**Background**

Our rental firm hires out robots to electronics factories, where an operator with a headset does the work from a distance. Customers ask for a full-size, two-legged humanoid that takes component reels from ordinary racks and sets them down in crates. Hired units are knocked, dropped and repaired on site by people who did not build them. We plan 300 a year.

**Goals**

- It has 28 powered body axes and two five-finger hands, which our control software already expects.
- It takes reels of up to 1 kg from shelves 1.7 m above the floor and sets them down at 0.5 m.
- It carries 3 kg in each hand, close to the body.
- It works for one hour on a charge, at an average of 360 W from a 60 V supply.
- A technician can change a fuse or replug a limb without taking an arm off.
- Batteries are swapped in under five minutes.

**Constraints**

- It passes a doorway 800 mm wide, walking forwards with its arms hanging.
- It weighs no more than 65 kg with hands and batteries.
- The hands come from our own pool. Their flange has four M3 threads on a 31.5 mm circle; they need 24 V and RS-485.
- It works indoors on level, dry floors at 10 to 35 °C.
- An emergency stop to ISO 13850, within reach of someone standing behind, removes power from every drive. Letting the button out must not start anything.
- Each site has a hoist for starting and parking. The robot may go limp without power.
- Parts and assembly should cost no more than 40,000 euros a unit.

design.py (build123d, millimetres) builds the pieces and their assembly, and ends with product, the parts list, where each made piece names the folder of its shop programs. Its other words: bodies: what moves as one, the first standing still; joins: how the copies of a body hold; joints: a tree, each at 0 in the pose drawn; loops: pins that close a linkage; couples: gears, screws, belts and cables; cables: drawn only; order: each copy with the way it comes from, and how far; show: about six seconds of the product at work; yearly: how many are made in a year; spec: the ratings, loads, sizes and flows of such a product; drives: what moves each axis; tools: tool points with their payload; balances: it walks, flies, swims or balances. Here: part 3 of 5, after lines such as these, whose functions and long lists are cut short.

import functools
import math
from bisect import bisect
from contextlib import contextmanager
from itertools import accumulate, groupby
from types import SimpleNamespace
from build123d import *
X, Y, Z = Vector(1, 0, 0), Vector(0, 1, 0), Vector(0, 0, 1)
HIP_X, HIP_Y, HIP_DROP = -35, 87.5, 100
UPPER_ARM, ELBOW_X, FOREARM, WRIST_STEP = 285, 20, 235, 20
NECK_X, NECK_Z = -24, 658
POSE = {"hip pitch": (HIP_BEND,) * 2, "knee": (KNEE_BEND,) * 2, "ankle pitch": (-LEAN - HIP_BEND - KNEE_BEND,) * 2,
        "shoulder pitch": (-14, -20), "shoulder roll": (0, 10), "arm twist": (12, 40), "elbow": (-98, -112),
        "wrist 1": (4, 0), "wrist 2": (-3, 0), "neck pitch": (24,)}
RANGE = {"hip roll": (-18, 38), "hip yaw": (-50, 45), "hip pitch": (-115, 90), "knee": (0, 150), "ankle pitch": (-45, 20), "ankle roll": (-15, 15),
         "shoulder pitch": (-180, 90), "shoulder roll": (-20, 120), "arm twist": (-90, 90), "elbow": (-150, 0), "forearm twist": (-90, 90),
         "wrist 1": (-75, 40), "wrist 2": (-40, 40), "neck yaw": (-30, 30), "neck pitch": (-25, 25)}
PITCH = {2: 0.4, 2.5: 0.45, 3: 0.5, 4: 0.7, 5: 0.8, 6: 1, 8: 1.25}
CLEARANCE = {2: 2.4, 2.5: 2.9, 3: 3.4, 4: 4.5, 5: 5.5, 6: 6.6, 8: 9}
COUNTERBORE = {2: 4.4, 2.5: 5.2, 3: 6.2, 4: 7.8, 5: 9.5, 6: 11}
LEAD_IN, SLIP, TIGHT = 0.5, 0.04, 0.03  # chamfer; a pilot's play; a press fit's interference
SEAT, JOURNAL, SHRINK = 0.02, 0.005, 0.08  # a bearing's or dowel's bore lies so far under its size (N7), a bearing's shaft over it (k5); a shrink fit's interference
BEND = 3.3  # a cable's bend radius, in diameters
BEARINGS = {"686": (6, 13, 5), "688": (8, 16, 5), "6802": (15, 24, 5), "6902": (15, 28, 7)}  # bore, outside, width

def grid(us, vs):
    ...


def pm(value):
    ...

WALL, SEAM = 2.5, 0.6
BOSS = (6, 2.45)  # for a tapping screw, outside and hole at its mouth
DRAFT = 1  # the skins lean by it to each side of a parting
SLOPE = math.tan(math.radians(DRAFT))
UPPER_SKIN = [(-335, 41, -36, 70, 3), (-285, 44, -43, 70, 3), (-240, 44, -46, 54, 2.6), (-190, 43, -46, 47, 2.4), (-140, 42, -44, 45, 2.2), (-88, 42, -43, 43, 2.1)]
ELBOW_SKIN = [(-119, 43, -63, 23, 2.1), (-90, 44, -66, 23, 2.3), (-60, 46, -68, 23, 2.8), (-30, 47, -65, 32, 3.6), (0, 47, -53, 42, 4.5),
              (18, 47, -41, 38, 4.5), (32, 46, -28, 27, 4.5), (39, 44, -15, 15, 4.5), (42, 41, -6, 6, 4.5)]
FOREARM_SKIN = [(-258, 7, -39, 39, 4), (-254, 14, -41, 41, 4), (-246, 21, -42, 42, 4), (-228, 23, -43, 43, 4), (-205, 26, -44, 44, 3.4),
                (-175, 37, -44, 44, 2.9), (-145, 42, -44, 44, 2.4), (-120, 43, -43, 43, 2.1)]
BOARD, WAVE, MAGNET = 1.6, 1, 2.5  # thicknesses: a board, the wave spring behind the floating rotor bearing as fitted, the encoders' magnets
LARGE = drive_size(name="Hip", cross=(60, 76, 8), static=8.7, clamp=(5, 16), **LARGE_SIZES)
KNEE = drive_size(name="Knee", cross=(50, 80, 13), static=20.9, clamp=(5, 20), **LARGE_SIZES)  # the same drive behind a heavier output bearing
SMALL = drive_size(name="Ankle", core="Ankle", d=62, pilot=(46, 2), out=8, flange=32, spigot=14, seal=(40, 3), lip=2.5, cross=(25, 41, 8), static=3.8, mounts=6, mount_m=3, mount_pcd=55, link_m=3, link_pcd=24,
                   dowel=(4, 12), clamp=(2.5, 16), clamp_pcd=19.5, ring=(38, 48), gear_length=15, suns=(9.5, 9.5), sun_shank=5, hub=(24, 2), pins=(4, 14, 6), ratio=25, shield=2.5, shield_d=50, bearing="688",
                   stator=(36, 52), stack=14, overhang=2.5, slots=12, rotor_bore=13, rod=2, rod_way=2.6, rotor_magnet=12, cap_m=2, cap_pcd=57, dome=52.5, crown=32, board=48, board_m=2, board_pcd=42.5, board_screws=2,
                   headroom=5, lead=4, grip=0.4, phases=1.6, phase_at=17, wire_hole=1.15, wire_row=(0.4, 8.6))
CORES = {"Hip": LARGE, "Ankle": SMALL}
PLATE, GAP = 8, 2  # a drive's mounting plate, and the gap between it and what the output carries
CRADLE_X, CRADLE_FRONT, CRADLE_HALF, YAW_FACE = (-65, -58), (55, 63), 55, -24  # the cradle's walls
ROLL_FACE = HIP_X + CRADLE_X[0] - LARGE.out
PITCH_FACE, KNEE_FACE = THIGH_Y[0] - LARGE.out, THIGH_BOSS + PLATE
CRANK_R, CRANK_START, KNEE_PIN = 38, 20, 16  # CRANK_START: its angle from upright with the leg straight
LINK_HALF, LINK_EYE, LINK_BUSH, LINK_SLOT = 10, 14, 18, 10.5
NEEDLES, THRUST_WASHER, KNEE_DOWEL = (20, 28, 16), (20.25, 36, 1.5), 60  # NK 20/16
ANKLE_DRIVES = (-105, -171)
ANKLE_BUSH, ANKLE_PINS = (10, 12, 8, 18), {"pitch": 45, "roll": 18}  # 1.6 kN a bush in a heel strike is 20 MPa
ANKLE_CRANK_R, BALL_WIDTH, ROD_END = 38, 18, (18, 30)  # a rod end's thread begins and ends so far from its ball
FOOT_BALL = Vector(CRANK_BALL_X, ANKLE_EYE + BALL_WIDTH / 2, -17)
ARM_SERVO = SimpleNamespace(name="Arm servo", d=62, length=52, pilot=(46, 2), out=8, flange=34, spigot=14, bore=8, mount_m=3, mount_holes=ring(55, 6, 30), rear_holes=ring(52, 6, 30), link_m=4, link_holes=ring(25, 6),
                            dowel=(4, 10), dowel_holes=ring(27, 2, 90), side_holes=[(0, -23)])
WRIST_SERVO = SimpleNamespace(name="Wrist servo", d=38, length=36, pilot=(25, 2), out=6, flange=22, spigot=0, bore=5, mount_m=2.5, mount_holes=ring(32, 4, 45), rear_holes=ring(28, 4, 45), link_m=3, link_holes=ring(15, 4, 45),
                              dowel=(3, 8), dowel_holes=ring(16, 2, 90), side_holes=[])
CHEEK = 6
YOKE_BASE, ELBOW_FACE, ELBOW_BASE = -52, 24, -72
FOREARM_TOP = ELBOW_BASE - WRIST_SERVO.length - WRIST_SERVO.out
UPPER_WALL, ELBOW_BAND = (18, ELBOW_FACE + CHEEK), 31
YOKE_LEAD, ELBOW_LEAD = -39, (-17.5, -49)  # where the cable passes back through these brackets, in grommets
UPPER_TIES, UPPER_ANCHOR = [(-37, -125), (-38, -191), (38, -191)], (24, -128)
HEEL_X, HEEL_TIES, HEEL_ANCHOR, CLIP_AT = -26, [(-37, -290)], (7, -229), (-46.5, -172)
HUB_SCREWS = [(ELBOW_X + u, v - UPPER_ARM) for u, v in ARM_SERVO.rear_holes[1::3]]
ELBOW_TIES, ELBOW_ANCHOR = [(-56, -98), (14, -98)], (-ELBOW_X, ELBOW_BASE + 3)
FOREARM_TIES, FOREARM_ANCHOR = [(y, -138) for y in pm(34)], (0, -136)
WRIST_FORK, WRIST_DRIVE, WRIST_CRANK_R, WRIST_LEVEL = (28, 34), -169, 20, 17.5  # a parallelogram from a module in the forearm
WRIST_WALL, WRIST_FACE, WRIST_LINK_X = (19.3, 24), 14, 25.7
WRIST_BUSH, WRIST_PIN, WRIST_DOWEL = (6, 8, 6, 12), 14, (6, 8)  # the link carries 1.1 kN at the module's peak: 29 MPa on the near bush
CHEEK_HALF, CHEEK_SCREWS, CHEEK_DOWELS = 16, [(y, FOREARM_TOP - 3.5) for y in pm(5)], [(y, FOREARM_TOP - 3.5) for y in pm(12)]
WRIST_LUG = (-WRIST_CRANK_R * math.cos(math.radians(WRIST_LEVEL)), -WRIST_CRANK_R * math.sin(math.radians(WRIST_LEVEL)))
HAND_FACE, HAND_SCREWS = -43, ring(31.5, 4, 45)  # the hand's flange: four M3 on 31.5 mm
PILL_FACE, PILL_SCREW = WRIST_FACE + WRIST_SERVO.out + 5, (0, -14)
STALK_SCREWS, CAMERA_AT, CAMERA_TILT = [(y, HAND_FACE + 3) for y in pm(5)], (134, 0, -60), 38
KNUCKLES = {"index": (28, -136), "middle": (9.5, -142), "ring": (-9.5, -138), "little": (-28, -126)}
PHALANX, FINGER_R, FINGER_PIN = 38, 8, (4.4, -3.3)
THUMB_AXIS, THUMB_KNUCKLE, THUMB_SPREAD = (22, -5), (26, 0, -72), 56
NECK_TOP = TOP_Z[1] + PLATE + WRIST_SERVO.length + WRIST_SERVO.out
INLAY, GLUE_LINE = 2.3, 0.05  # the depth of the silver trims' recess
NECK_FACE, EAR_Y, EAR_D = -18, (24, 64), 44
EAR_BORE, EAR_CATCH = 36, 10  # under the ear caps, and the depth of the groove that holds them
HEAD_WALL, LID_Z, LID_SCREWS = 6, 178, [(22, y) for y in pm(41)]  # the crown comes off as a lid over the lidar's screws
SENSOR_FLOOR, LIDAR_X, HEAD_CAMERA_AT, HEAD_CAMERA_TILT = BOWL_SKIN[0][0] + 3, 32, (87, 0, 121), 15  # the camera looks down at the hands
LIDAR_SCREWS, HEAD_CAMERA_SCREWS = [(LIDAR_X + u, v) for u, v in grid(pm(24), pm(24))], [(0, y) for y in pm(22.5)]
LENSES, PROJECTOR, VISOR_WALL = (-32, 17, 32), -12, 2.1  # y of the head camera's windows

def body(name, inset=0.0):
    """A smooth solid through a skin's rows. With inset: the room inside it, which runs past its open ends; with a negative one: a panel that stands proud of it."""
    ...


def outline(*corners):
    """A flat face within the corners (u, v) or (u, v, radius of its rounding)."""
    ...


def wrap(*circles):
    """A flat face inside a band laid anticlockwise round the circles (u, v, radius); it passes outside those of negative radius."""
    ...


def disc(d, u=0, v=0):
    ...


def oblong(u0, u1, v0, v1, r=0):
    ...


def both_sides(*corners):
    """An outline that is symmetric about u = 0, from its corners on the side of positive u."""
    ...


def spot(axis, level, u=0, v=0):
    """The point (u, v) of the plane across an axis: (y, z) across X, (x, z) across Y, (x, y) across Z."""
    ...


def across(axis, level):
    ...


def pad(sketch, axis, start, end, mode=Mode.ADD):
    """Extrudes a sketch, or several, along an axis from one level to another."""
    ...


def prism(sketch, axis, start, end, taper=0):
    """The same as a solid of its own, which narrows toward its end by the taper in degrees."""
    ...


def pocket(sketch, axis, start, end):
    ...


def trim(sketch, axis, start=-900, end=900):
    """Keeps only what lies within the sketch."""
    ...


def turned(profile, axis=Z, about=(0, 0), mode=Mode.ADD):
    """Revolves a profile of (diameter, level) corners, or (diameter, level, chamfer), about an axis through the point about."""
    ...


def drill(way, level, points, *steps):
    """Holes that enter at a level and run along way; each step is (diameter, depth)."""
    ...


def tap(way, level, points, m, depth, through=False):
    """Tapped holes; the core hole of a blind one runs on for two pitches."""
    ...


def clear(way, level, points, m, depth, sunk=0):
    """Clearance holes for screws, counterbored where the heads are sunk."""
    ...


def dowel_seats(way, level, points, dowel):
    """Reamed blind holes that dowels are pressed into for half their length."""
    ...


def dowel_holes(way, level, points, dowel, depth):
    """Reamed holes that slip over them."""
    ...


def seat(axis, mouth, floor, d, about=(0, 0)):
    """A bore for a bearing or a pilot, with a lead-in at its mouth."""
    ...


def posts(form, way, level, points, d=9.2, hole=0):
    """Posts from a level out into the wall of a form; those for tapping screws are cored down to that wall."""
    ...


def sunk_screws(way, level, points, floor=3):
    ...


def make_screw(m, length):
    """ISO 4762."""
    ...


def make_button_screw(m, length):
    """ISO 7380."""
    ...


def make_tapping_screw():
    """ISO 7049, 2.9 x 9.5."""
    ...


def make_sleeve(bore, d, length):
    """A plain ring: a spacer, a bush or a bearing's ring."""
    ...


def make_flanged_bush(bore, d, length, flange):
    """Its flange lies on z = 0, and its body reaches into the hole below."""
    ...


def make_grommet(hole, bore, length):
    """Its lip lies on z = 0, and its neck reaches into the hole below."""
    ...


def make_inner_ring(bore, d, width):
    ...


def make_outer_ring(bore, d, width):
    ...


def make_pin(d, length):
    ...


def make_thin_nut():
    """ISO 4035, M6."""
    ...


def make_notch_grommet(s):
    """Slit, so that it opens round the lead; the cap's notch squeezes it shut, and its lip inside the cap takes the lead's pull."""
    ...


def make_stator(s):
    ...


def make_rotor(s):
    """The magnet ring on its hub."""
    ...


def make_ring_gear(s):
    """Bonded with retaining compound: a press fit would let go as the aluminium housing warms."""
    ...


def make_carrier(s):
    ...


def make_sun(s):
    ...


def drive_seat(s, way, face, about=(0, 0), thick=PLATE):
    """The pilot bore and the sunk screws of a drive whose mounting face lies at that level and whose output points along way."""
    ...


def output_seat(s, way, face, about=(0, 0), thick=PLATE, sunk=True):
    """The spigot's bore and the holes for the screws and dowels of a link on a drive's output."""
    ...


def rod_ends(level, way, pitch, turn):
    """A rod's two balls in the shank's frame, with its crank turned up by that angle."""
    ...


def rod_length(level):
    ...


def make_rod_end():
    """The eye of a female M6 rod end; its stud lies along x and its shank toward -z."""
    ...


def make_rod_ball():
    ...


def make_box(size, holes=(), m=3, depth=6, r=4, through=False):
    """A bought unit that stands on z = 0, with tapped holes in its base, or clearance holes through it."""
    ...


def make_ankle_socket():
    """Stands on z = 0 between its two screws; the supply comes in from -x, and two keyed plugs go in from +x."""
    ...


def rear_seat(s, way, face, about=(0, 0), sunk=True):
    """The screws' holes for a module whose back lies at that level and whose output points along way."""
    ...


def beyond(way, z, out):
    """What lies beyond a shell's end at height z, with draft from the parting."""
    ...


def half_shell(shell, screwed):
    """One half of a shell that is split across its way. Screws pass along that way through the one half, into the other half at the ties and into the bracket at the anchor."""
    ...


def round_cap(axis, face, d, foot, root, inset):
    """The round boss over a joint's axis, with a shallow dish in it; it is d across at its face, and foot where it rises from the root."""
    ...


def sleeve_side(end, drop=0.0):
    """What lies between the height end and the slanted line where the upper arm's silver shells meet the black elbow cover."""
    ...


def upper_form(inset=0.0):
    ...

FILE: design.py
def upper_cuts(side):
    top, below = beyond(X, UPPER_SKIN[-1][0], 1), prism(sleeve_side(-400), Y, -100, 100)
    return ([top, below], []) if side > 0 else ([top], [below])


UPPER = SimpleNamespace(form=upper_form, cuts=upper_cuts, way=X, ties=UPPER_TIES, anchor=UPPER_ANCHOR, foot=-22)


def make_upper_front():
    return half_shell(UPPER, False)


def make_upper_rear():
    with BuildPart() as shell:
        add(half_shell(UPPER, True))
        pad(oblong(-8, 8, CLIP_AT[1] - 12, CLIP_AT[1] + 12, 3), X, CLIP_AT[0] + 3, CLIP_AT[0])
    return shell.part


def make_lead_clip():
    """Stands on z = 0; the wrist camera's lead runs along its y."""
    with BuildPart() as clip:
        pad(oblong(-8, 8, 0, 9, 2), Y, -12, 12)
        drill(Y, -12, [(0, 4.5)], (4.4, 24))
        pocket(oblong(-1.6, 1.6, 4.5, 10), Y, -12, 12)
    return clip.part


@functools.cache
def heel_form(inset=0.0):
    """The elbow cover: a hub round the elbow's axis, the heel behind it, and the scoop that the folded forearm lies in."""
    lobe = Pos(ELBOW_X, -UPPER_ARM) * wrap((0, 0, 39 - inset), (-7, 40.5, -2 - inset), (44 - 1.2 * inset, 130, 0), (-80, 130, 0), (-80, 30, 0), (-21, 4, 44.5 - inset))
    return upper_form(inset) & prism(lobe, Y, 0, 60, DRAFT).fuse(prism(lobe, Y, 0, -60, DRAFT))


def heel_cuts(side):
    """The silver shells above it, and the forearm's cheeks beside it."""
    cheek = Pos(ELBOW_X, -UPPER_ARM) * wrap((0, 0, 45.3), (-68, -19, 0), (-74, -70, 0), (80, -70, 0))
    return [prism(sleeve_side(-60, SEAM + 80 * 0.6 * SLOPE), Y, 80 * side, -side, 0.6 * DRAFT), prism(cheek, Y, 80 * side, ELBOW_BAND * side, DRAFT)], []


HEEL_COVER = SimpleNamespace(form=heel_form, cuts=heel_cuts, way=-Y, ties=HEEL_TIES, anchor=HEEL_ANCHOR, foot=UPPER_WALL[1])


def make_elbow_cover_left():
    with BuildPart() as cover:
        add(half_shell(HEEL_COVER, True))
        add(heel_cuts(1)[0][1], mode=Mode.SUBTRACT)  # the tie's post ends under the forearm's cheek
    return cover.part


def make_elbow_cover_right():
    with BuildPart() as cover:
        add(half_shell(HEEL_COVER, False))
        pad(disc(74.5, ELBOW_X, -UPPER_ARM), Y, -ELBOW_BAND, ELBOW_FACE - ARM_SERVO.length)
        clear(Y, -ELBOW_BAND, HUB_SCREWS, 3, 3)
        drill(Y, -ELBOW_BAND, [(ELBOW_X, -UPPER_ARM)], (20, 3))
    return cover.part


def make_elbow_bracket():
    face = ELBOW_FACE + ARM_SERVO.out
    back, front = -ELBOW_X - 17, -ELBOW_X + 17
    with BuildPart() as bracket:
        pad(outline((back, face + CHEEK), (back, -20, 10), (front, -20, 10), (front, face + CHEEK)), Z, ELBOW_BASE, ELBOW_BASE + CHEEK)
        pad(wrap((0, 0, 20), (back, ELBOW_BASE + 14, 0), (back, ELBOW_BASE, 0), (front, ELBOW_BASE, 0)), Y, face, face + CHEEK)
        output_seat(ARM_SERVO, Y, face, thick=CHEEK)
        rear_seat(WRIST_SERVO, -Z, ELBOW_BASE, (-ELBOW_X, 0), sunk=False)
        drill(Z, ELBOW_BASE, [(-ELBOW_X, 0)], (10, CHEEK))
        drill(Y, face, [ELBOW_LEAD], (ARM_SERVO.spigot, CHEEK))
        tap(Y, -20, [ELBOW_ANCHOR], 3, 7)
    return bracket.part


@functools.cache
def elbow_form(inset=0.0):
    with BuildPart() as form:
        add(body("elbow", inset) - beyond(Y, ELBOW_SKIN[-1][0] - inset, 1))
        for face in pm(53):
            round_cap(Y, face, 70, 78, 28, inset)
    return form.part


def elbow_cuts(side):
    gap = outline((-120, 100), (-120, -12), (-42, -47.5, 40), (100, -42), (100, 100))
    return [beyond(Y, ELBOW_SKIN[0][0], -1)], [prism(gap, Y, -side, (ELBOW_BAND + 1) * side, DRAFT)]


ELBOW = SimpleNamespace(form=elbow_form, cuts=elbow_cuts, way=Y, ties=ELBOW_TIES, anchor=ELBOW_ANCHOR, foot=-20)


def make_elbow_left():
    return half_shell(ELBOW, False)


def make_elbow_right():
    return half_shell(ELBOW, True)


def wrist_cheek(way):
    """One side of the wrist's fork, with its bush's seat."""
    inner, outer, half = *(way * x for x in WRIST_FORK), CHEEK_HALF
    pad(wrap((half, FOREARM_TOP, 0), (-half, FOREARM_TOP, 0), (-half, FOREARM_TOP - 7, 0), (0, WRIST_DRIVE, 19), (0, -FOREARM, 11), (0, WRIST_DRIVE, 19), (half, FOREARM_TOP - 7, 0)), X, inner, outer)
    drill(X * way, inner, [(0, -FOREARM)], (WRIST_BUSH[1], CHEEK))


def make_forearm_bracket():
    inner = WRIST_FORK[0]
    with BuildPart() as bracket:
        pad(oblong(-inner, inner, *pm(CHEEK_HALF)), Z, FOREARM_TOP - 7, FOREARM_TOP)
        wrist_cheek(-1)
        output_seat(WRIST_SERVO, -Z, FOREARM_TOP, thick=7, sunk=False)
        drill(-Z, FOREARM_TOP, [(0, 0)], (6, 7))
        rear_seat(WRIST_SERVO, X, -inner, (0, WRIST_DRIVE))
        tap(-X, inner, CHEEK_SCREWS, 3, 7)
        dowel_seats(-X, inner, CHEEK_DOWELS, WRIST_SERVO.dowel)
        tap(X, -WRIST_FORK[1], [FOREARM_ANCHOR], 3, CHEEK, through=True)
    return bracket.part


def make_forearm_cheek():
    with BuildPart() as cheek:
        wrist_cheek(1)
        clear(-X, WRIST_FORK[1], CHEEK_SCREWS, 3, CHEEK, 3.2)
        dowel_holes(X, WRIST_FORK[0], CHEEK_DOWELS, WRIST_SERVO.dowel, CHEEK)
    return cheek.part


@functools.cache
def forearm_form(inset=0.0):
    """With an oval boss over each end of the wrist's axis."""
    oval = lambda x, half: (across(X, x) * oblong(-half, half, -FOREARM - half, -FOREARM + 22 + half, half - 0.1)).outer_wire()
    with BuildPart() as form:
        add(body("forearm", inset) - beyond(X, FOREARM_SKIN[0][0] + inset, -1))
        for way in (1, -1):
            add(Solid.make_loft([oval(way * x, half - inset * share) for x, half, share in ((26, 19.6, 1), (40 - inset / 4, 19.2, 1), (44 - inset * 0.7, 18, 0.8), (46 - inset, 15, 0.3))], ruled=True))
    return form.part


def forearm_cuts(side):
    return [beyond(X, FOREARM_SKIN[-1][0], 1)], [prism(both_sides((WRIST_FORK[0], -320), (WRIST_FORK[0], -FOREARM + 45.5, 12), (0, -FOREARM + 46.5)), Y, -100, 100)]


FOREARM_SHELL = SimpleNamespace(form=forearm_form, cuts=forearm_cuts, way=X, ties=FOREARM_TIES, anchor=FOREARM_ANCHOR, foot=-WRIST_FORK[1])


def make_forearm_front():
    return half_shell(FOREARM_SHELL, False)


def make_forearm_rear():
    return half_shell(FOREARM_SHELL, True)


def make_wrist_crank():
    """Lies on z = 0, its pin toward -y."""
    with BuildPart() as crank:
        pad(wrap((0, 0, 12), (0, -WRIST_CRANK_R, 6)), Z, 0, 10)
        output_seat(WRIST_SERVO, Z, 0, thick=10)
        drill(-Z, 10, [(0, -WRIST_CRANK_R)], (WRIST_DOWEL[0] - SEAT, 10))
    return crank.part


def make_wrist_link():
    length = FOREARM + WRIST_DRIVE
    with BuildPart() as link:
        pad(wrap((0, 0, 5.5), (-8, -10, -5), (-8, 10 - length, -5), (0, -length, 5.5), (8, 10 - length, -5), (8, -10, -5)), X, -1.5, 1.5)
        drill(X, -1.5, [(0, 0), (0, -length)], (WRIST_DOWEL[0] + 0.03, 3))
    return link.part


def make_wrist_frame():
    """Swings in the forearm's fork and carries the last module."""
    inner, outer = WRIST_WALL
    face = WRIST_FACE + 5
    with BuildPart() as frame:
        pad(oblong(-outer, outer, -WRIST_STEP - 21, 8), Y, WRIST_FACE, face)
        for way in (1, -1):
            pad(wrap((face, 8, 0), (-2, 0, 8), (*WRIST_LUG, 6), (WRIST_FACE - 6.5, -WRIST_STEP - 13, -6.5), (WRIST_FACE, -WRIST_STEP - 15, 0), (face, -WRIST_STEP - 15, 0)), X, way * inner, way * outer)
            pad(disc(WRIST_BUSH[3]), X, way * outer, way * (WRIST_FORK[0] - 1.1))
        drill(X, -WRIST_FORK[0], [(0, 0)], (WRIST_BUSH[0] - SEAT, 2 * WRIST_FORK[0]))
        trim(outline((-40, 20), (-40, -WRIST_STEP - 10), (-outer, -WRIST_STEP - 10), (-12, -WRIST_STEP - 21), (12, -WRIST_STEP - 21), (outer, -WRIST_STEP - 10), (40, -WRIST_STEP - 10), (40, 20)), Y)
        drive_seat(WRIST_SERVO, Y, WRIST_FACE, (0, -WRIST_STEP), 5)
        drill(-X, outer, [WRIST_LUG], (WRIST_DOWEL[0] - SEAT, outer - inner))
    return frame.part

def make_hand_bracket():
    face = WRIST_FACE + WRIST_SERVO.out
    with BuildPart() as bracket:
        pad(outline((-18, face + 5), (-18, -18, 6), (18, -18, 6), (18, face + 5)), Z, HAND_FACE, HAND_FACE + CHEEK)
        pad(wrap((0, 0, 13), (-18, HAND_FACE + CHEEK, 0), (-18, HAND_FACE, 0), (18, HAND_FACE, 0), (18, HAND_FACE + CHEEK, 0)), Y, face, face + 5)
        output_seat(WRIST_SERVO, Y, face, thick=5)
        clear(-Z, HAND_FACE + CHEEK, HAND_SCREWS, 3, CHEEK)
        tap(Y, face, [PILL_SCREW], 3, 5, through=True)
        for way in (1, -1):
            tap(-X * way, 18 * way, STALK_SCREWS, 3, 7)
    return bracket.part


def pill_form(inset=0.0):
    plan = lambda less, y: (across(Y, y) * oblong(less - 24, 24 - less, HAND_FACE + less, 41 - less, 19 - less)).outer_wire()
    return Solid.make_loft([plan(less + inset * share, PILL_FACE + y - inset * rise) for less, y, share, rise in ((0, 1.2, 1, 1), (0.6, 5, 1, 0.2), (2.5, 8, 0.8, 0.6), (7, 10, 0.3, 1))])


def make_wrist_cover():
    with BuildPart() as cover:
        add(pill_form() - pill_form(WALL))
        add(posts(pill_form, Y, PILL_FACE, [PILL_SCREW]))
        add(posts(pill_form, Y, PILL_FACE, [(0, -32)], *BOSS))
        sunk_screws(-Y, PILL_FACE, [PILL_SCREW], 2)
    return cover.part


def camera_place():
    """The wrist camera's back; it looks along its z, toward the fingers."""
    return Pos(CAMERA_AT) * Rot(0, 180 + CAMERA_TILT, 0)


def make_camera_stalk():
    on = lambda u, w: (lambda p: (p.X, p.Z))((camera_place() * Pos(u, 0, w)).position)
    with BuildPart() as stalk:
        pad(outline((18, HAND_FACE), (30, HAND_FACE), (42, -40), (*on(50, 0), 4), on(-24, 0), on(-24, -11), (*on(54, -11), 4), (34, -29), (18, -36)), Y, -12, 12)
        drill(X, 18, STALK_SCREWS, (CLEARANCE[3], 3))
        drill(X, 21, STALK_SCREWS, (COUNTERBORE[3], 45))
        add([camera_place() * Solid.make_cylinder(d / 2, deep, Plane((u, 0, -11))) for u in pm(10) for d, deep in ((CLEARANCE[3], 11), (COUNTERBORE[3], 7))], mode=Mode.SUBTRACT)
    return stalk.part


def make_wrist_camera():
    with BuildPart() as camera:
        add(make_box((42, 42, 23), [(u, 0) for u in pm(10)], depth=5, r=8))
        drill(-Z, 23, [(0, v) for v in pm(9)], (9, 1))
    return camera.part



def knuckle(place, pin_y, up):
    """Two tongues with the axle's hole, and between them the pin of the coupling link."""
    with BuildPart() as tongues:
        for way in (1, -1):
            pad(wrap((0, 0, FINGER_R - 0.6), (0, up, FINGER_R - 0.7)), X, way * 1.3, way * 4)
        pad(disc(2, pin_y, FINGER_PIN[1]), X, -2, 2)
        drill(X, -4, [(0, 0)], (2.6, 8))
    return place * tongues.part


def thumb_place():
    return Pos(THUMB_KNUCKLE) * Rot(0, -THUMB_SPREAD, 0) * Rot(0, 0, -90)


def make_palm():
    with BuildPart() as palm:
        add(body("palm"))
        pocket([oblong(x - 9.3 - 6 * (x < -20), x + 9.3 + 6 * (x > 20), -160, z + FINGER_R + 1.5) for x, z in KNUCKLES.values()], Y, -30, 30)
        add([knuckle(Pos(x, 0, z), FINGER_PIN[0], 9) for x, z in KNUCKLES.values()])
        pocket(oblong(THUMB_AXIS[0] - 12, 60, -40, THUMB_AXIS[1] + 11), Z, -54, -84)
        pad(disc(5, *THUMB_AXIS), Z, -52, -86)
        drill(-Z, HAND_FACE, HAND_SCREWS, (3, 7))
        drill(-Y, 22, [(0, -78)], (9, 5))
        add(facing(Y, (0, 17, -78)) * make_button_screw(4, 4))  # holds the back's cover
    return palm.part


def make_palm_right():
    return mirror(make_palm(), Plane.XZ)


def make_thumb_base():
    with BuildPart() as base:
        pad(wrap((0, 0, 10), (11, 0, 8.5)), Z, -55, -76)
        pocket(disc(2 * FINGER_R + 3, THUMB_KNUCKLE[0], THUMB_KNUCKLE[2]), Y, -12, 12)
        add(knuckle(thumb_place(), FINGER_PIN[0], 9))
        drill(-Z, -50, [(0, 0)], (5.2, 40))
    return base.part


def make_phalanx():
    with BuildPart() as phalanx:
        pad(wrap((0, 0, FINGER_R), (0, -PHALANX, FINGER_R)), X, -8.5, 8.5)
        trim(oblong(-8.4, 8.4, -8.2, 8.2, 4.5), Z)
        pocket([oblong(-10, 10, -FINGER_R - 1, 10), oblong(-10, 10, -PHALANX - 10, FINGER_R + 1 - PHALANX)], X, -4.2, 4.2)
        pocket(oblong(-6.8, 6.8, -PHALANX, 0), X, -1.3, 1.3)
        pad([disc(2.5, 0, z) for z in (0, -PHALANX)], X, -5, 5)
    return phalanx.part


def make_fingertip():
    with BuildPart() as tip:
        add(Rot(0, 0, 90) * body("tip"))
        add(knuckle(Location(), -FINGER_PIN[0], -8))
    return tip.part


def make_finger_link():
    ends = [FINGER_PIN, (-FINGER_PIN[0], FINGER_PIN[1] - PHALANX)]
    with BuildPart() as link:
        pad(wrap(*[(*end, 1.7) for end in ends]), X, -1, 1)
        drill(X, -1, ends, (2.06, 2))
    return link.part


# ======== Neck and head

def make_neck_bracket():
    floor, outer = NECK_TOP - NECK_Z, NECK_FACE - CHEEK
    with BuildPart() as bracket:
        pad(outline((-20, outer), (20, outer), (20, 20, 19), (-20, 20, 19)), Z, floor, floor + CHEEK)
        pad(outline((-20, floor), (20, floor), (20, 20, 20), (-20, 20, 20)), Y, outer, NECK_FACE)
        output_seat(WRIST_SERVO, Z, floor, thick=CHEEK, sunk=False)
        drill(Z, floor, [(0, 0)], (6, CHEEK))
        rear_seat(WRIST_SERVO, Y, NECK_FACE)
        tap(Y, outer, [(0, 0)], 4, CHEEK, through=True)
    return bracket.part


def side_window():
    return outline((77, -16, 5), (95, 60, 160), (95, 140, 48), (-25, 148, 24), (-5, 60, 60), (0, 18), (26, 10, 20))


def face_window():
    return prism(both_sides((0, -27, 11), (50, 40, 130), (54, 111, 30)), X, 60, 160)


def silver_band(grow=0.0):
    return outline((76 - grow, -19 - grow), (92 + grow, -19 - grow), (109 + grow, 60, 160), (106 + grow, 166 + grow, 66), (-21 - grow, 176 + grow), (-33 - grow, 128 - grow), (40, 100))


def visor_window(grow=0.0):
    return oblong(-47 - grow, 47 + grow, 116 - grow, 146 + grow, 12)


def head_camera_place():
    return Pos(HEAD_CAMERA_AT) * Rot(0, HEAD_CAMERA_TILT, 0)


def make_head_frame():
    """An open helmet: face ring, jaw, two rear struts, and under the crown a bowl for the sensors."""
    bore, d, width = BEARINGS["686"]
    with BuildPart() as recess:
        for way in (1, -1):
            pad(silver_band(), Y, way * 18, way * 100)
        add(body("head", INLAY), mode=Mode.SUBTRACT)
    with BuildPart() as bowl:
        add(body("bowl") - body("bowl", 3))
        pad([disc(9, *p) for p in LID_SCREWS], Z, SENSOR_FLOOR - 1, LID_Z)
        add(body("head", 4), mode=Mode.INTERSECT)
    with BuildPart() as frame:
        add(body("head") - body("head", HEAD_WALL))
        trim(outline((-80, LID_Z), (-80, 30), (-14, -6), (24, -12), (74, -40), (140, -40), (140, LID_Z)), Y)
        pocket(side_window(), Y, -100, 100)
        add(face_window(), mode=Mode.SUBTRACT)
        pocket(both_sides((36, -40), (46, 80, 100), (34, 132, 26)), X, -80, 30)
        add(recess.part, mode=Mode.SUBTRACT)
        add(bowl.part)
        pocket(visor_window(), X, 96, 140)
        add(head_camera_place() * prism(oblong(-10, 10, -30, 30, 3), Z, 0, -12) & prism(oblong(0, 140, -50, 50), Z, SENSOR_FLOOR - 1, 140))
        add([head_camera_place() * Solid.make_cylinder(d / 2, 20, Plane((*p, -floor), z_dir=-Z)) for p in HEAD_CAMERA_SCREWS for d, floor in ((CLEARANCE[3], 0), (COUNTERBORE[3], 3))], mode=Mode.SUBTRACT)
        for way in (1, -1):
            inner = way * EAR_Y[0] - (way < 0)
            pad(disc(EAR_D), Y, inner, way * EAR_Y[1])
            pocket(disc(EAR_BORE), Y, inner + way * (4 if way > 0 else 1.5 + width), way * 80)
            pocket(disc(EAR_BORE + 1.4), Y, way * (EAR_Y[1] - EAR_CATCH), way * (EAR_Y[1] - EAR_CATCH - 3.2))
        clear(Y, EAR_Y[0], WRIST_SERVO.link_holes, 3, 4)
        drill(Y, EAR_Y[0], WRIST_SERVO.dowel_holes, (WRIST_SERVO.dowel[0] + 0.3, 4))  # the dowels are bedded in epoxy too
        drill(-Y, -EAR_Y[0] - 1, [(0, 0)], (d - 2.5, 10))
        drill(-Y, -EAR_Y[0] - 2.5, [(0, 0)], (d + 0.3, 10))  # room for the print's scatter: the bearing is bedded in epoxy, in line with its pin
        drill(Z, SENSOR_FLOOR - 3, [(LIDAR_X, 0)], (50, 3))
        clear(Z, SENSOR_FLOOR - 3, LIDAR_SCREWS, 3, 3)
        drill(-Z, LID_Z, LID_SCREWS, (CLEARANCE[3], 3))
        drill(-Z, LID_Z - 3, LID_SCREWS, (COUNTERBORE[3], 70))
        drill(Z, 95, [(-20, 0)], (16, 40))
    return frame.part


def make_head_trim():
    """Bonded on its whole back, in the frame's recess."""
    with BuildPart() as band:
        add(body("head") - body("head", INLAY - GLUE_LINE))
        trim(silver_band(), Y, 18, 100)
        pocket(side_window(), Y, 0, 100)
        add(face_window(), mode=Mode.SUBTRACT)
    return band.part


def make_head_trim_right():
    return mirror(make_head_trim(), Plane.XZ)


def make_head_lid():
    with BuildPart() as lid:
        add(body("head") - body("head", 3))
        add(posts(functools.partial(body, "head"), Z, LID_Z, LID_SCREWS))
        trim(oblong(-100, 150, LID_Z, 220), Y)
        drill(Z, LID_Z, LID_SCREWS, (2.3, 8))
    return lid.part


def make_visor():
    """The camera's window: smoke-tinted, from a polished mould, and hard-coated."""
    with BuildPart() as visor:
        add(body("head") - body("head", VISOR_WALL))
        trim(visor_window(-0.15), X, 60, 140)
    return visor.part


def make_ear_cap():
    """Covers the neck's screws; four fingers snap into a groove, and their ramps let go when it is prised off."""
    skirt, barb, inside = EAR_BORE - 0.3, EAR_BORE + 0.9, EAR_BORE - 3.1
    with BuildPart() as cap:
        turned([(0, 3), (EAR_D, 3, 2), (EAR_D, 0), (skirt, 0), (skirt, -EAR_CATCH), (barb, -EAR_CATCH - 0.6), (barb, -EAR_CATCH - 1.2), (skirt - 0.2, -EAR_CATCH - 3), (inside, -EAR_CATCH - 3), (inside, 0.5), (0, 0.5)])
        pocket([Rot(0, 0, 90 * k) * oblong(3, 30, 3, 30) for k in range(4)], Z, -EAR_CATCH - 3, -1.5)
    return cap.part


def make_lidar():
    """Hangs with its dome downward."""
    with BuildPart() as lidar:
        add(make_box((65, 65, 39), grid(pm(24), pm(24)), r=8))
        pad(disc(46), Z, 0, -6)
        add(Solid.make_sphere(22, Plane((0, 0, -3))))
    return lidar.part


def make_head_camera():
    with BuildPart() as camera:
        pad(oblong(-45, 45, 0, 25, 10), X, -12.5, 12.5)
        drill(-X, 12.5, [(y, 12.5) for y in (*LENSES, PROJECTOR)], (8, 1))
        drill(Z, 0, HEAD_CAMERA_SCREWS, (3, 6))
    return camera.part


# ======== Putting it together

PIECES, MAKERS, PLACES = {}, {}, {}
BODIES, JOINTS, JOINS, LOOPS, COUPLES, DRIVES, CABLES, TOOLS, LINKS = {}, [], [], [], [], [], [], [], {}
ORDER = [[]]
BLACK, SILVER, STEEL = "#17181a anodised", "#c9ccd0 paint", "steel"


def made(name, maker, material, finish, **more):
    PIECES[name], MAKERS[name] = {"folder": name.lower().replace(" ", "_"), "material": material, "finish": finish, **more}, maker


def bought(name, maker, what, **more):
    PIECES[name], MAKERS[name] = {"bought": what, **more}, maker
    return name


def threads(m, way, level, points, depth, male=False):
    return [{"male": male, "d": m, "pitch": PITCH[m], "from": list(spot(way, level, *p)), "to": list(spot(way, level, *p) + way * depth)} for p in points]


def facing(way, origin=(0, 0, 0), x=None):
    """A place whose z axis points along way."""
    return Location(Plane(origin, x_dir=x or (Y if way.X else X), z_dir=way))


@contextmanager
def group(name, link, way, travel):
    """What is put together inside is built aside, and then comes in as one."""
    ORDER.append([])
    yield
    steps = ORDER.pop()
    ORDER[-1].append({"group": name, "steps": steps})
    link.step(["@" + name], way, travel)


class Link:
    """A frame on a body. On the right side (hand = -1) all that is given in it is mirrored in y."""

    def __init__(self, body, frame, hand=1):
        self.body, self.frame, self.hand = body, frame, hand
        BODIES.setdefault(body, [])
        LINKS.setdefault(body, self)

    def flip(self, v):
        v = Vector(v)
        return Vector(v.X, self.hand * v.Y, v.Z)

    def place(self, local):
        p = Plane(local)
        return self.frame * Location(Plane(self.flip(p.origin), x_dir=self.flip(p.x_dir), z_dir=self.flip(p.z_dir)))

    def point(self, p=(0, 0, 0)):
        return [round(v, 4) for v in (self.frame * Pos(self.flip(p))).position]

    def way(self, v):
        return [round(c, 6) for c in (self.frame * Pos(self.flip(v))).position - self.frame.position]

    def at(self, local, body=None):
        """An unmirrored frame of its own, on this body or another."""
        return Link(body or self.body, self.place(local))

    def plain(self):
        return Link(self.body, self.frame)

    def copy(self, piece, local=Location()):
        PLACES.setdefault(piece, []).append(self.place(local))
        BODIES[self.body].append(name := f"{piece}-{len(PLACES[piece])}")
        return name

    def step(self, names, way=None, travel=0):
        ORDER[-1].append({"put": names, **({"from": self.way(way), "travel": travel} if way is not None and ORDER[-1] else {})})

    def put(self, piece, local=Location(), way=None, travel=60):
        self.step([name := self.copy(piece, local)], way, travel)
        return name

    def fasten(self, piece, way, level, points, travel):
        self.step(names := [self.copy(piece, facing(-way, spot(way, level, *p))) for p in points], -way, travel)
        return names

    def screws(self, m, length, way, level, points, button=False, well=8):
        """Screws whose heads bear at that level and whose shanks point along way."""
        kind, maker, norm = ("Button screw", make_button_screw, "ISO7380") if button else ("Screw", make_screw, "ISO4762")
        piece = bought(f"{kind} M{m}x{length}", functools.partial(maker, m, length), f"{norm} M{m}x{length}", finish="blackened steel")
        return self.fasten(piece, way, level, points, length + well)

    def pin(self, size, local, way, travel=0):
        """A hardened dowel pin of that diameter and length, which stands on local."""
        d, length = size
        piece = bought(f"Dowel {d}x{length}", functools.partial(make_pin, d, length), f"hardened dowel pin {d} m6 x {length}, ISO 8734", material="steel", finish=STEEL, grams=round(d * d * length * 0.0061, 1))
        return self.put(piece, local, way, travel or length + 4)

    def dowels(self, seat, size, way, level, points, how="press"):
        """Dowels that go along way into the copy seat, whose face lies at that level."""
        pins = [self.pin(size, facing(way, spot(way, level, *p) - way * (size[1] / 2)), -way, size[1] + 8) for p in points]
        join(how, seat, *pins)
        return pins

    def tapping(self, way, level, points, well=10):
        return self.fasten(bought("Tapping screw", make_tapping_screw, "TAPPING 2.9x9.5", finish="blackened steel"), way, level, points, 10 + well)

    def hinge(self, name, body, at, axis, angle=0, limits=None, kind="hinge"):
        """The link that turns on this one, drawn at that angle."""
        child = Link(body, self.place(Pos(Vector(at)) * Location((0, 0, 0), axis, angle)), self.hand)
        JOINTS.append({"name": name, "type": kind, "on": self.body, "moves": body, "at": self.point(at), "axis": self.way(axis * self.hand),
                       **({"range": [limit - angle for limit in limits]} if limits else {})})
        return child

    def axis(self, side, joint, body, at, axis):
        return self.hinge(f"{side} {joint}".strip(), f"{side} {body}".strip(), at, axis, POSE.get(joint, (0, 0))[side == "right"], RANGE[joint])

    def bearing(self, size, local, inner_body, way):
        """A ball bearing that stands on local: its outer ring on this link, its inner ring on another body."""
        rings = [bought(f"Bearing {size} {ring}", functools.partial(maker, *BEARINGS[size]), f"BEARING {size}") for ring, maker in (("outer", make_outer_ring), ("inner", make_inner_ring))]
        self.step(names := [self.copy(rings[0], local), self.at(local, inner_body).copy(rings[1])], way, 70)
        return names

    def grommet(self, wall, way, at, hole, bore, length=4):
        """Lines the hole that opens toward way in the copy wall."""
        what = f"rubber grommet for a {hole:g} mm hole, bore {bore:g}"
        piece = bought(f"Grommet {hole:g}x{bore:g}", functools.partial(make_grommet, hole, bore, length), what, material="rubber NBR", finish="black rubber", grams=0.4)
        join("press", wall, self.put(piece, facing(way, at, Z if abs(way.Z) < 1 else X), way, 8))


def join(how, first, *others):
    JOINS.extend([first, other, how] for other in others)


def cable(d, *runs, finish="black rubber"):
    """Each run is a link and the corners that the cable is laid round on it; from one body to the next it hangs free."""
    through = []
    for body_name, same in groupby(runs, lambda run: run[0].body):
        p = [Vector(link.point(c)) for link, *corners in same for c in corners]
        ways = [(b - a).normalized() for a, b in zip(p, p[1:])]
        stations = [(p[0], ways[0])]
        for corner, a, b in zip(p[1:], ways, ways[1:]):
            half = math.radians(a.get_angle(b)) / 2
            leg, sag = BEND * d * math.tan(half), BEND * d * (1 / math.cos(half) - 1)
            stations += [(corner - a * leg, a), (corner + (b - a).normalized() * sag, (a + b).normalized()), (corner + b * leg, b)]
        through += [[body_name, [round(v, 3) for v in at], [round(v, 5) for v in way]] for at, way in stations + [(p[-1], ways[-1])]]
    CABLES.append({"d": d, "finish": finish, "through": through})


def drive(joint, by, rated, peak, speed, **more):
    """Torques at the joint: the motor's times its ratio, at 90 to 95 % efficiency, or the controller's limit where that is lower."""
    DRIVES.append({"joint": joint, "by": by, "rated": rated, "peak": peak, "speed": speed, "brake": False, **more})


def drive_front_pieces(s, grams):
    """Housing, flange and output bearing."""
    bore, d, width = s.cross
    for part, material, finish in (("housing", AL6061, BLACK), ("flange", AL7075, "#2b2c2f anodised")):
        made(f"{s.name} {part}", globals()[f"make_{s.name.lower()}_{part}"], material, finish)
    for part, sizes in (("outer", ((bore + d) / 2 + 0.4, d)), ("inner", (bore, (bore + d) / 2 - 0.4))):
        bought(f"{s.name} roller {part}", P(make_sleeve, *sizes, width), f"crossed roller bearing {bore}x{d}x{width}, {s.static} kN static", material="steel", finish=STEEL, grams=grams)


def drive_core_pieces(s, motor, gears, grams):
    """All that lies behind the output bearing, and the seal."""
    n, (bore, d, _) = s.name, BEARINGS[s.bearing]
    for part, material, finish in (("mid shield", AL6061, "aluminium"), ("end shield", AL6061, BLACK), ("rotor shaft", "stainless steel 303", STEEL), ("encoder rod", "stainless steel 304", STEEL),
                                   ("cap", AL6061, "#34363a anodised"), ("driver board", "FR4", "green plastic")):
        made(f"{n} {part}", globals()[f"make_{n.lower()}_{part.replace(' ', '_')}"], material, finish)
    for (part, maker, what, material, finish), weight in zip((
            ("stator", P(make_stator, s), motor, "copper", "copper"),
            ("rotor", P(make_rotor, s), motor, "steel", "#55575c paint"),
            ("ring gear", P(make_ring_gear, s), gears, "steel", STEEL),
            ("carrier", P(make_carrier, s), gears, "steel", STEEL),
            ("sun", P(make_sun, s), gears, "steel", STEEL),
            ("seal", P(make_sleeve, s.flange, *s.seal), f"shaft seal {s.flange}x{s.seal[0]}x{s.seal[1]} NBR", "rubber NBR", "black rubber"),
            ("wave spring", P(make_sleeve, d - 4, d - 0.4, WAVE), f"wave spring washer for a {d} mm bearing, free height 2, 20 N at {WAVE}", "spring steel", STEEL),
            ("rotor magnet", P(make_sleeve, bore + SLIP, s.rotor_magnet, MAGNET), f"encoder ring magnet {bore}x{s.rotor_magnet}x{MAGNET}, 14 poles", "steel", "#303034 paint"),
            ("output magnet", P(make_sleeve, s.rod + SLIP, 2 * s.rod, MAGNET), f"encoder ring magnet {s.rod}x{2 * s.rod}x{MAGNET}, diametral", "steel", "nickel"),
            ("grommet", P(make_notch_grommet, s), f"split rubber slot grommet with strain relief, for a {s.lead} mm cable", "rubber NBR", "black rubber")), grams):
        bought(f"{n} {part}", maker, what, material=material, finish=finish, grams=weight)
    PIECES[f"{n} carrier"]["threads"] = threads(s.clamp[0], -Z, s.hub_at, s.clamp_holes, s.hub_at - s.thread_end)


AL6061, AL7075, P = "aluminium 6061-T6", "aluminium 7075-T6", functools.partial
for s, grams in ((LARGE, 45), (KNEE, 135), (SMALL, 25)):
    drive_front_pieces(s, grams)
drive_core_pieces(LARGE, "frameless motor 94 x 26, stack 20, 28 poles, 60 V 600 W, 3.2 N m rated, 9.8 N m peak at 30 A", "two-stage planetary gear set 82 x 20, hollow sun, 20:1, 200 N m peak",
                  (470, 175, 185, 360, 20, 8, 0.5, 2, 0.4, 1))
drive_core_pieces(SMALL, "frameless motor 52 x 19, stack 14, 14 poles, 60 V 180 W, 0.65 N m rated, 1.8 N m peak at 8 A", "two-stage planetary gear set 48 x 15, hollow sun, 25:1, 40 N m peak",
                  (130, 34, 78, 80, 4, 3, 0.2, 1, 0.2, 0.3))


def leg_drive(s, link, local, moving, joint, turn=0, spin=0):
    """Builds a drive aside, with its lead plugged in under the cap, and fits it to a link. The housing is turned by spin, and the output, which belongs to moving, by turn. Gives its frames and its motor."""
    n, c, case = s.core, CORES[s.core], link.at(local * Rot(0, 0, spin))
    out = link.at(local * Rot(0, 0, turn), moving.body)
    core, carrier = (frame.at(Pos(0, 0, s.gears_at - c.gears_at)) for frame in (case, out))
    shaft = core.hinge(f"{joint} rotor", f"{joint} rotor", (0, 0, 0), Z)
    JOINTS[-1]["axis"] = next(j["axis"] for j in JOINTS if j["name"] == joint)
    width = BEARINGS[s.bearing][2]
    with group(f"{joint} drive", case, -Z, s.out + 12 + 30 * (s is SMALL)):
        housing = case.put(f"{s.name} housing")
        case.step(rollers := [case.copy(f"{s.name} roller outer", Pos(0, 0, s.gears_at)), out.copy(f"{s.name} roller inner", Pos(0, 0, s.gears_at))], -Z, 80)
        seal = case.put(f"{n} seal", Pos(0, 0, s.pilot[1] - s.seal[1]), Z, 10)
        flange = out.put(f"{s.name} flange", way=Z, travel=24)
        out.dowels(flange, s.dowel, -Z, s.out, s.dowel_holes)
        case.step(gears := [core.copy(f"{n} ring gear"), carrier.copy(f"{n} carrier"), shaft.copy(f"{n} sun")], -Z, 80)
        out.screws(*s.clamp, -Z, s.clamp_at, s.clamp_holes)
        # An anvil through the shield's bore backs the front inner ring, then the shaft's end. The group drops into the warmed housing, over the sun's shank.
        with group(f"{joint} rotor with shield", case, -Z, 60):
            mid = core.put(f"{n} mid shield")
            front = core.bearing(s.bearing, Pos(0, 0, c.front_seat - width), shaft.body, -Z)
            spindle = shaft.put(f"{n} rotor shaft", way=-Z)
            rotor = shaft.put(f"{n} rotor", way=-Z, travel=40)
            rear = core.bearing(s.bearing, Pos(0, 0, c.rear_seat), shaft.body, -Z)
        motor = [core.put(f"{n} stator", way=-Z, travel=40), rotor]
        magnet = shaft.put(f"{n} rotor magnet", Pos(0, 0, c.magnets_at), -Z, 10)
        rod = carrier.put(f"{n} encoder rod", way=-Z, travel=80)
        join("glue", rod, flange, carrier.put(f"{n} output magnet", Pos(0, 0, c.magnets_at), -Z, 10))
        core.put(f"{n} wave spring", Pos(0, 0, c.rear_seat - WAVE), -Z, 10)
        core.put(f"{n} end shield", way=-Z, travel=20)
        core.put(f"{n} driver board", facing(-Z, (0, 0, c.board_at)), -Z, 10)
        case.screws(s.board_m, 6, Z, s.board_at - BOARD, s.board_holes)
        with group(f"{joint} cap", case, -Z, 20):
            core.put(f"{n} cap")
            core.put(f"{n} grommet", way=Z, travel=20)
        case.screws(s.cap_m, 10, Z, s.shield_end - 3, s.cap_holes)
    join("press", housing, rollers[0], seal, mid)
    join("press", spindle, front[1], rear[1])
    join("press", mid, front[0])
    join("press", flange, rollers[1])
    join("glue", housing, gears[0], motor[0])
    join("glue", spindle, gears[2], motor[1], magnet)
    COUPLES.append({"follows": f"{joint} rotor", "drive": joint, "ratio": s.ratio, "between": [gears[2], gears[1]], "unit": True})
    for hole, colour in zip(s.wire_holes, ("red", "yellow", "blue")):
        cable(s.phases, (case, (*hole, s.stack_end - s.overhang), (*hole, s.board_at)), finish=f"{colour} plastic")
    link.at(local).screws(s.mount_m, 8 if s is SMALL else 12, -Z, s.out - GAP - s.mount_m - 0.2, s.mount_holes)
    return SimpleNamespace(case=case, out=out, motor=motor, size=s)


def fix_output(unit, floor=3, well=8):
    """The screws of a link on a drive's output; floor: what lies under their heads."""
    s = unit.size
    length = max(n for n in (8, 10, 12, 16) if n <= floor + (9 if s in (LARGE, KNEE) else 5 if s is SMALL else 7))
    unit.out.screws(s.link_m, length, -Z, s.out + floor, s.link_holes, well=well)


for name, material, finish in (("Pelvis rear", AL7075, BLACK), ("Pelvis front", AL7075, BLACK), ("Hip cradle", AL7075, BLACK), ("Hip pin", "stainless steel 303", STEEL), ("Hip fork", AL7075, BLACK),
                               ("Thigh outer", AL7075, BLACK), ("Thigh inner", AL7075, BLACK), ("Thigh outer right", AL7075, BLACK), ("Thigh inner right", AL7075, BLACK), ("Thigh web", AL6061, BLACK),
                               ("Thigh guard", "PC-ABS", "#222326 plastic"), ("Shin guard", "PC-ABS", "#222326 plastic"), ("Knee shaft", "bearing steel 100Cr6", STEEL),
                               ("Knee crank", AL7075, BLACK), ("Knee crank right", AL7075, BLACK), ("Knee link", "alloy steel 42CrMo4", "blackened steel"),
                               ("Shank", AL7075, BLACK), ("Ankle crank", AL7075, BLACK), ("Long rod", "alloy steel 42CrMo4", "blackened steel"), ("Short rod", "alloy steel 42CrMo4", "blackened steel"),
                               ("Ankle cross", "alloy steel 42CrMo4", "blackened steel"), ("Front block", AL7075, BLACK), ("Rear block", AL7075, BLACK), ("Foot", AL7075, BLACK), ("Sole", "rubber NBR", "black rubber")):
    made(name, globals()["make_" + name.lower().replace(" ", "_")], material, finish)
for name in ("Long rod", "Short rod"):
    length = rod_length(ANKLE_DRIVES[name == "Short rod"])
    PIECES[name]["threads"] = threads(6, -Z, -ROD_END[0] - 2, [(0, 0)], 15, True) + threads(6, Z, ROD_END[0] + 2 - length, [(0, 0)], 15, True)
ROD_END_NAME = "rod end M6 female, wide ball"
bought("Rod end", make_rod_end, ROD_END_NAME, material="steel", finish="blackened steel", grams=20, threads=threads(6, Z, -ROD_END[1], [(0, 0)], ROD_END[1] - ROD_END[0]))
bought("Rod ball", make_rod_ball, ROD_END_NAME, material="steel", finish=STEEL, grams=7)
bought("Jam nut", make_thin_nut, "ISO4035 M6")
bought("Link bush", P(make_sleeve, KNEE_PIN + SLIP, LINK_BUSH + SLIP, 2 * LINK_HALF), "wrapped bearing bush 16x18x20, PTFE on bronze", material="phosphor bronze", finish="bronze", grams=8)
bought("Knee bearing", P(make_sleeve, NEEDLES[0] + 0.03, *NEEDLES[1:]), "needle roller bearing NK 20/16, 20x28x16, 18.7 kN static", material="steel", finish=STEEL, grams=27)
bought("Knee washer", P(make_sleeve, *THRUST_WASHER), "thrust washer 20x36x1.5, PTFE on bronze", material="phosphor bronze", finish="bronze", grams=8)
bought("Ankle bush", P(make_flanged_bush, *ANKLE_BUSH), "flanged wrapped bearing bush 10x12x9, PTFE on bronze", material="phosphor bronze", finish="bronze", grams=3)
bought("Ankle socket", make_ankle_socket, "twin keyed socket block, XT30 2+2, 15 A a pole, with cable clamp", material="PA6", finish="black plastic", grams=12)


def crank_angle(level, pitch):
    low, high = -60, 60
    for _ in range(40):
        top, foot = rod_ends(level, 1, pitch, middle := (low + high) / 2)
        low, high = (low, middle) if (top - foot).length > rod_length(level) else (middle, high)
    return middle


def ankle_rod(name, piece, shank, crank, foot, level, way, turn):
    top, low = rod_ends(level, way, POSE["ankle pitch"][0], turn)
    along, length = (top - low).normalized(), rod_length(level)
    rod = shank.at(facing(along, top, X - along * along.X), name)
    JOINTS.append({"name": name, "type": "ball", "on": crank.body, "moves": name, "at": shank.point(top), "axis": shank.way(along)})
    LOOPS.append({"between": [name, foot.body], "at": shank.point(low), "type": "ball"})
    upper, lower = shank.at(facing(X, top), crank.body), foot.at(facing(Y * way, (FOOT_BALL.X, way * FOOT_BALL.Y, FOOT_BALL.Z)))
    with group(name + " with ends", shank, Y * way, 50):
        rod.put(piece)
        for end, ball, out in ((Location(), upper, Z), (facing(-Z, (0, 0, -length), Y), lower, -Z)):
            rod.put("Jam nut", end * Pos(0, 0, -ROD_END[1] - 3), out, 20)
            rod.step([rod.copy("Rod end", end), ball.copy("Rod ball")], out, 20)
    for ball in (upper, lower):
        ball.screws(6, 25, -Z, BALL_WIDTH / 2, [(0, 0)])


def build_hip(side, torso):
    hip = torso.axis(side, "hip roll", "hip", (HIP_X, HIP_Y, 0), X)
    fork = hip.axis(side, "hip yaw", "hip fork", (0, 0, 0), Z)
    thigh = fork.axis(side, "hip pitch", "thigh", (0, 0, -HIP_DROP), Y)
    roll = leg_drive(LARGE, torso, facing(X, (ROLL_FACE, HIP_Y, 0)), hip, f"{side} hip roll", spin=45)
    cradle = hip.put("Hip cradle", way=X, travel=30)
    fix_output(roll, CRADLE_X[1] - CRADLE_X[0])
    pin = hip.put("Hip pin", facing(X, (CRADLE_FRONT[1], 0, 0)), X, 20)
    join("press", cradle, pin)
    return SimpleNamespace(hip=hip, fork=fork, thigh=thigh, pin=pin, roll=roll)


def fill_cradle(side, leg):
    leg.yaw = leg_drive(LARGE, leg.hip, facing(-Z, (0, 0, YAW_FACE)), leg.fork, f"{side} hip yaw", spin=-135)
    leg.fork.plain().put("Hip fork", Rot(0, 0, 180 * (side == "right")), -Z, 20)
    fix_output(leg.yaw, PLATE)
    leg.pitch = leg_drive(LARGE, leg.fork, facing(Y, (0, PITCH_FACE, -HIP_DROP)), leg.thigh, f"{side} hip pitch", turn=POSE["hip pitch"][0], spin=225)
    drive(f"{side} hip roll", leg.roll.motor, 58, 170, 600)
    drive(f"{side} hip yaw", leg.yaw.motor, 58, 100, 600)
    drive(f"{side} hip pitch", leg.pitch.motor, 58, 135, 600)
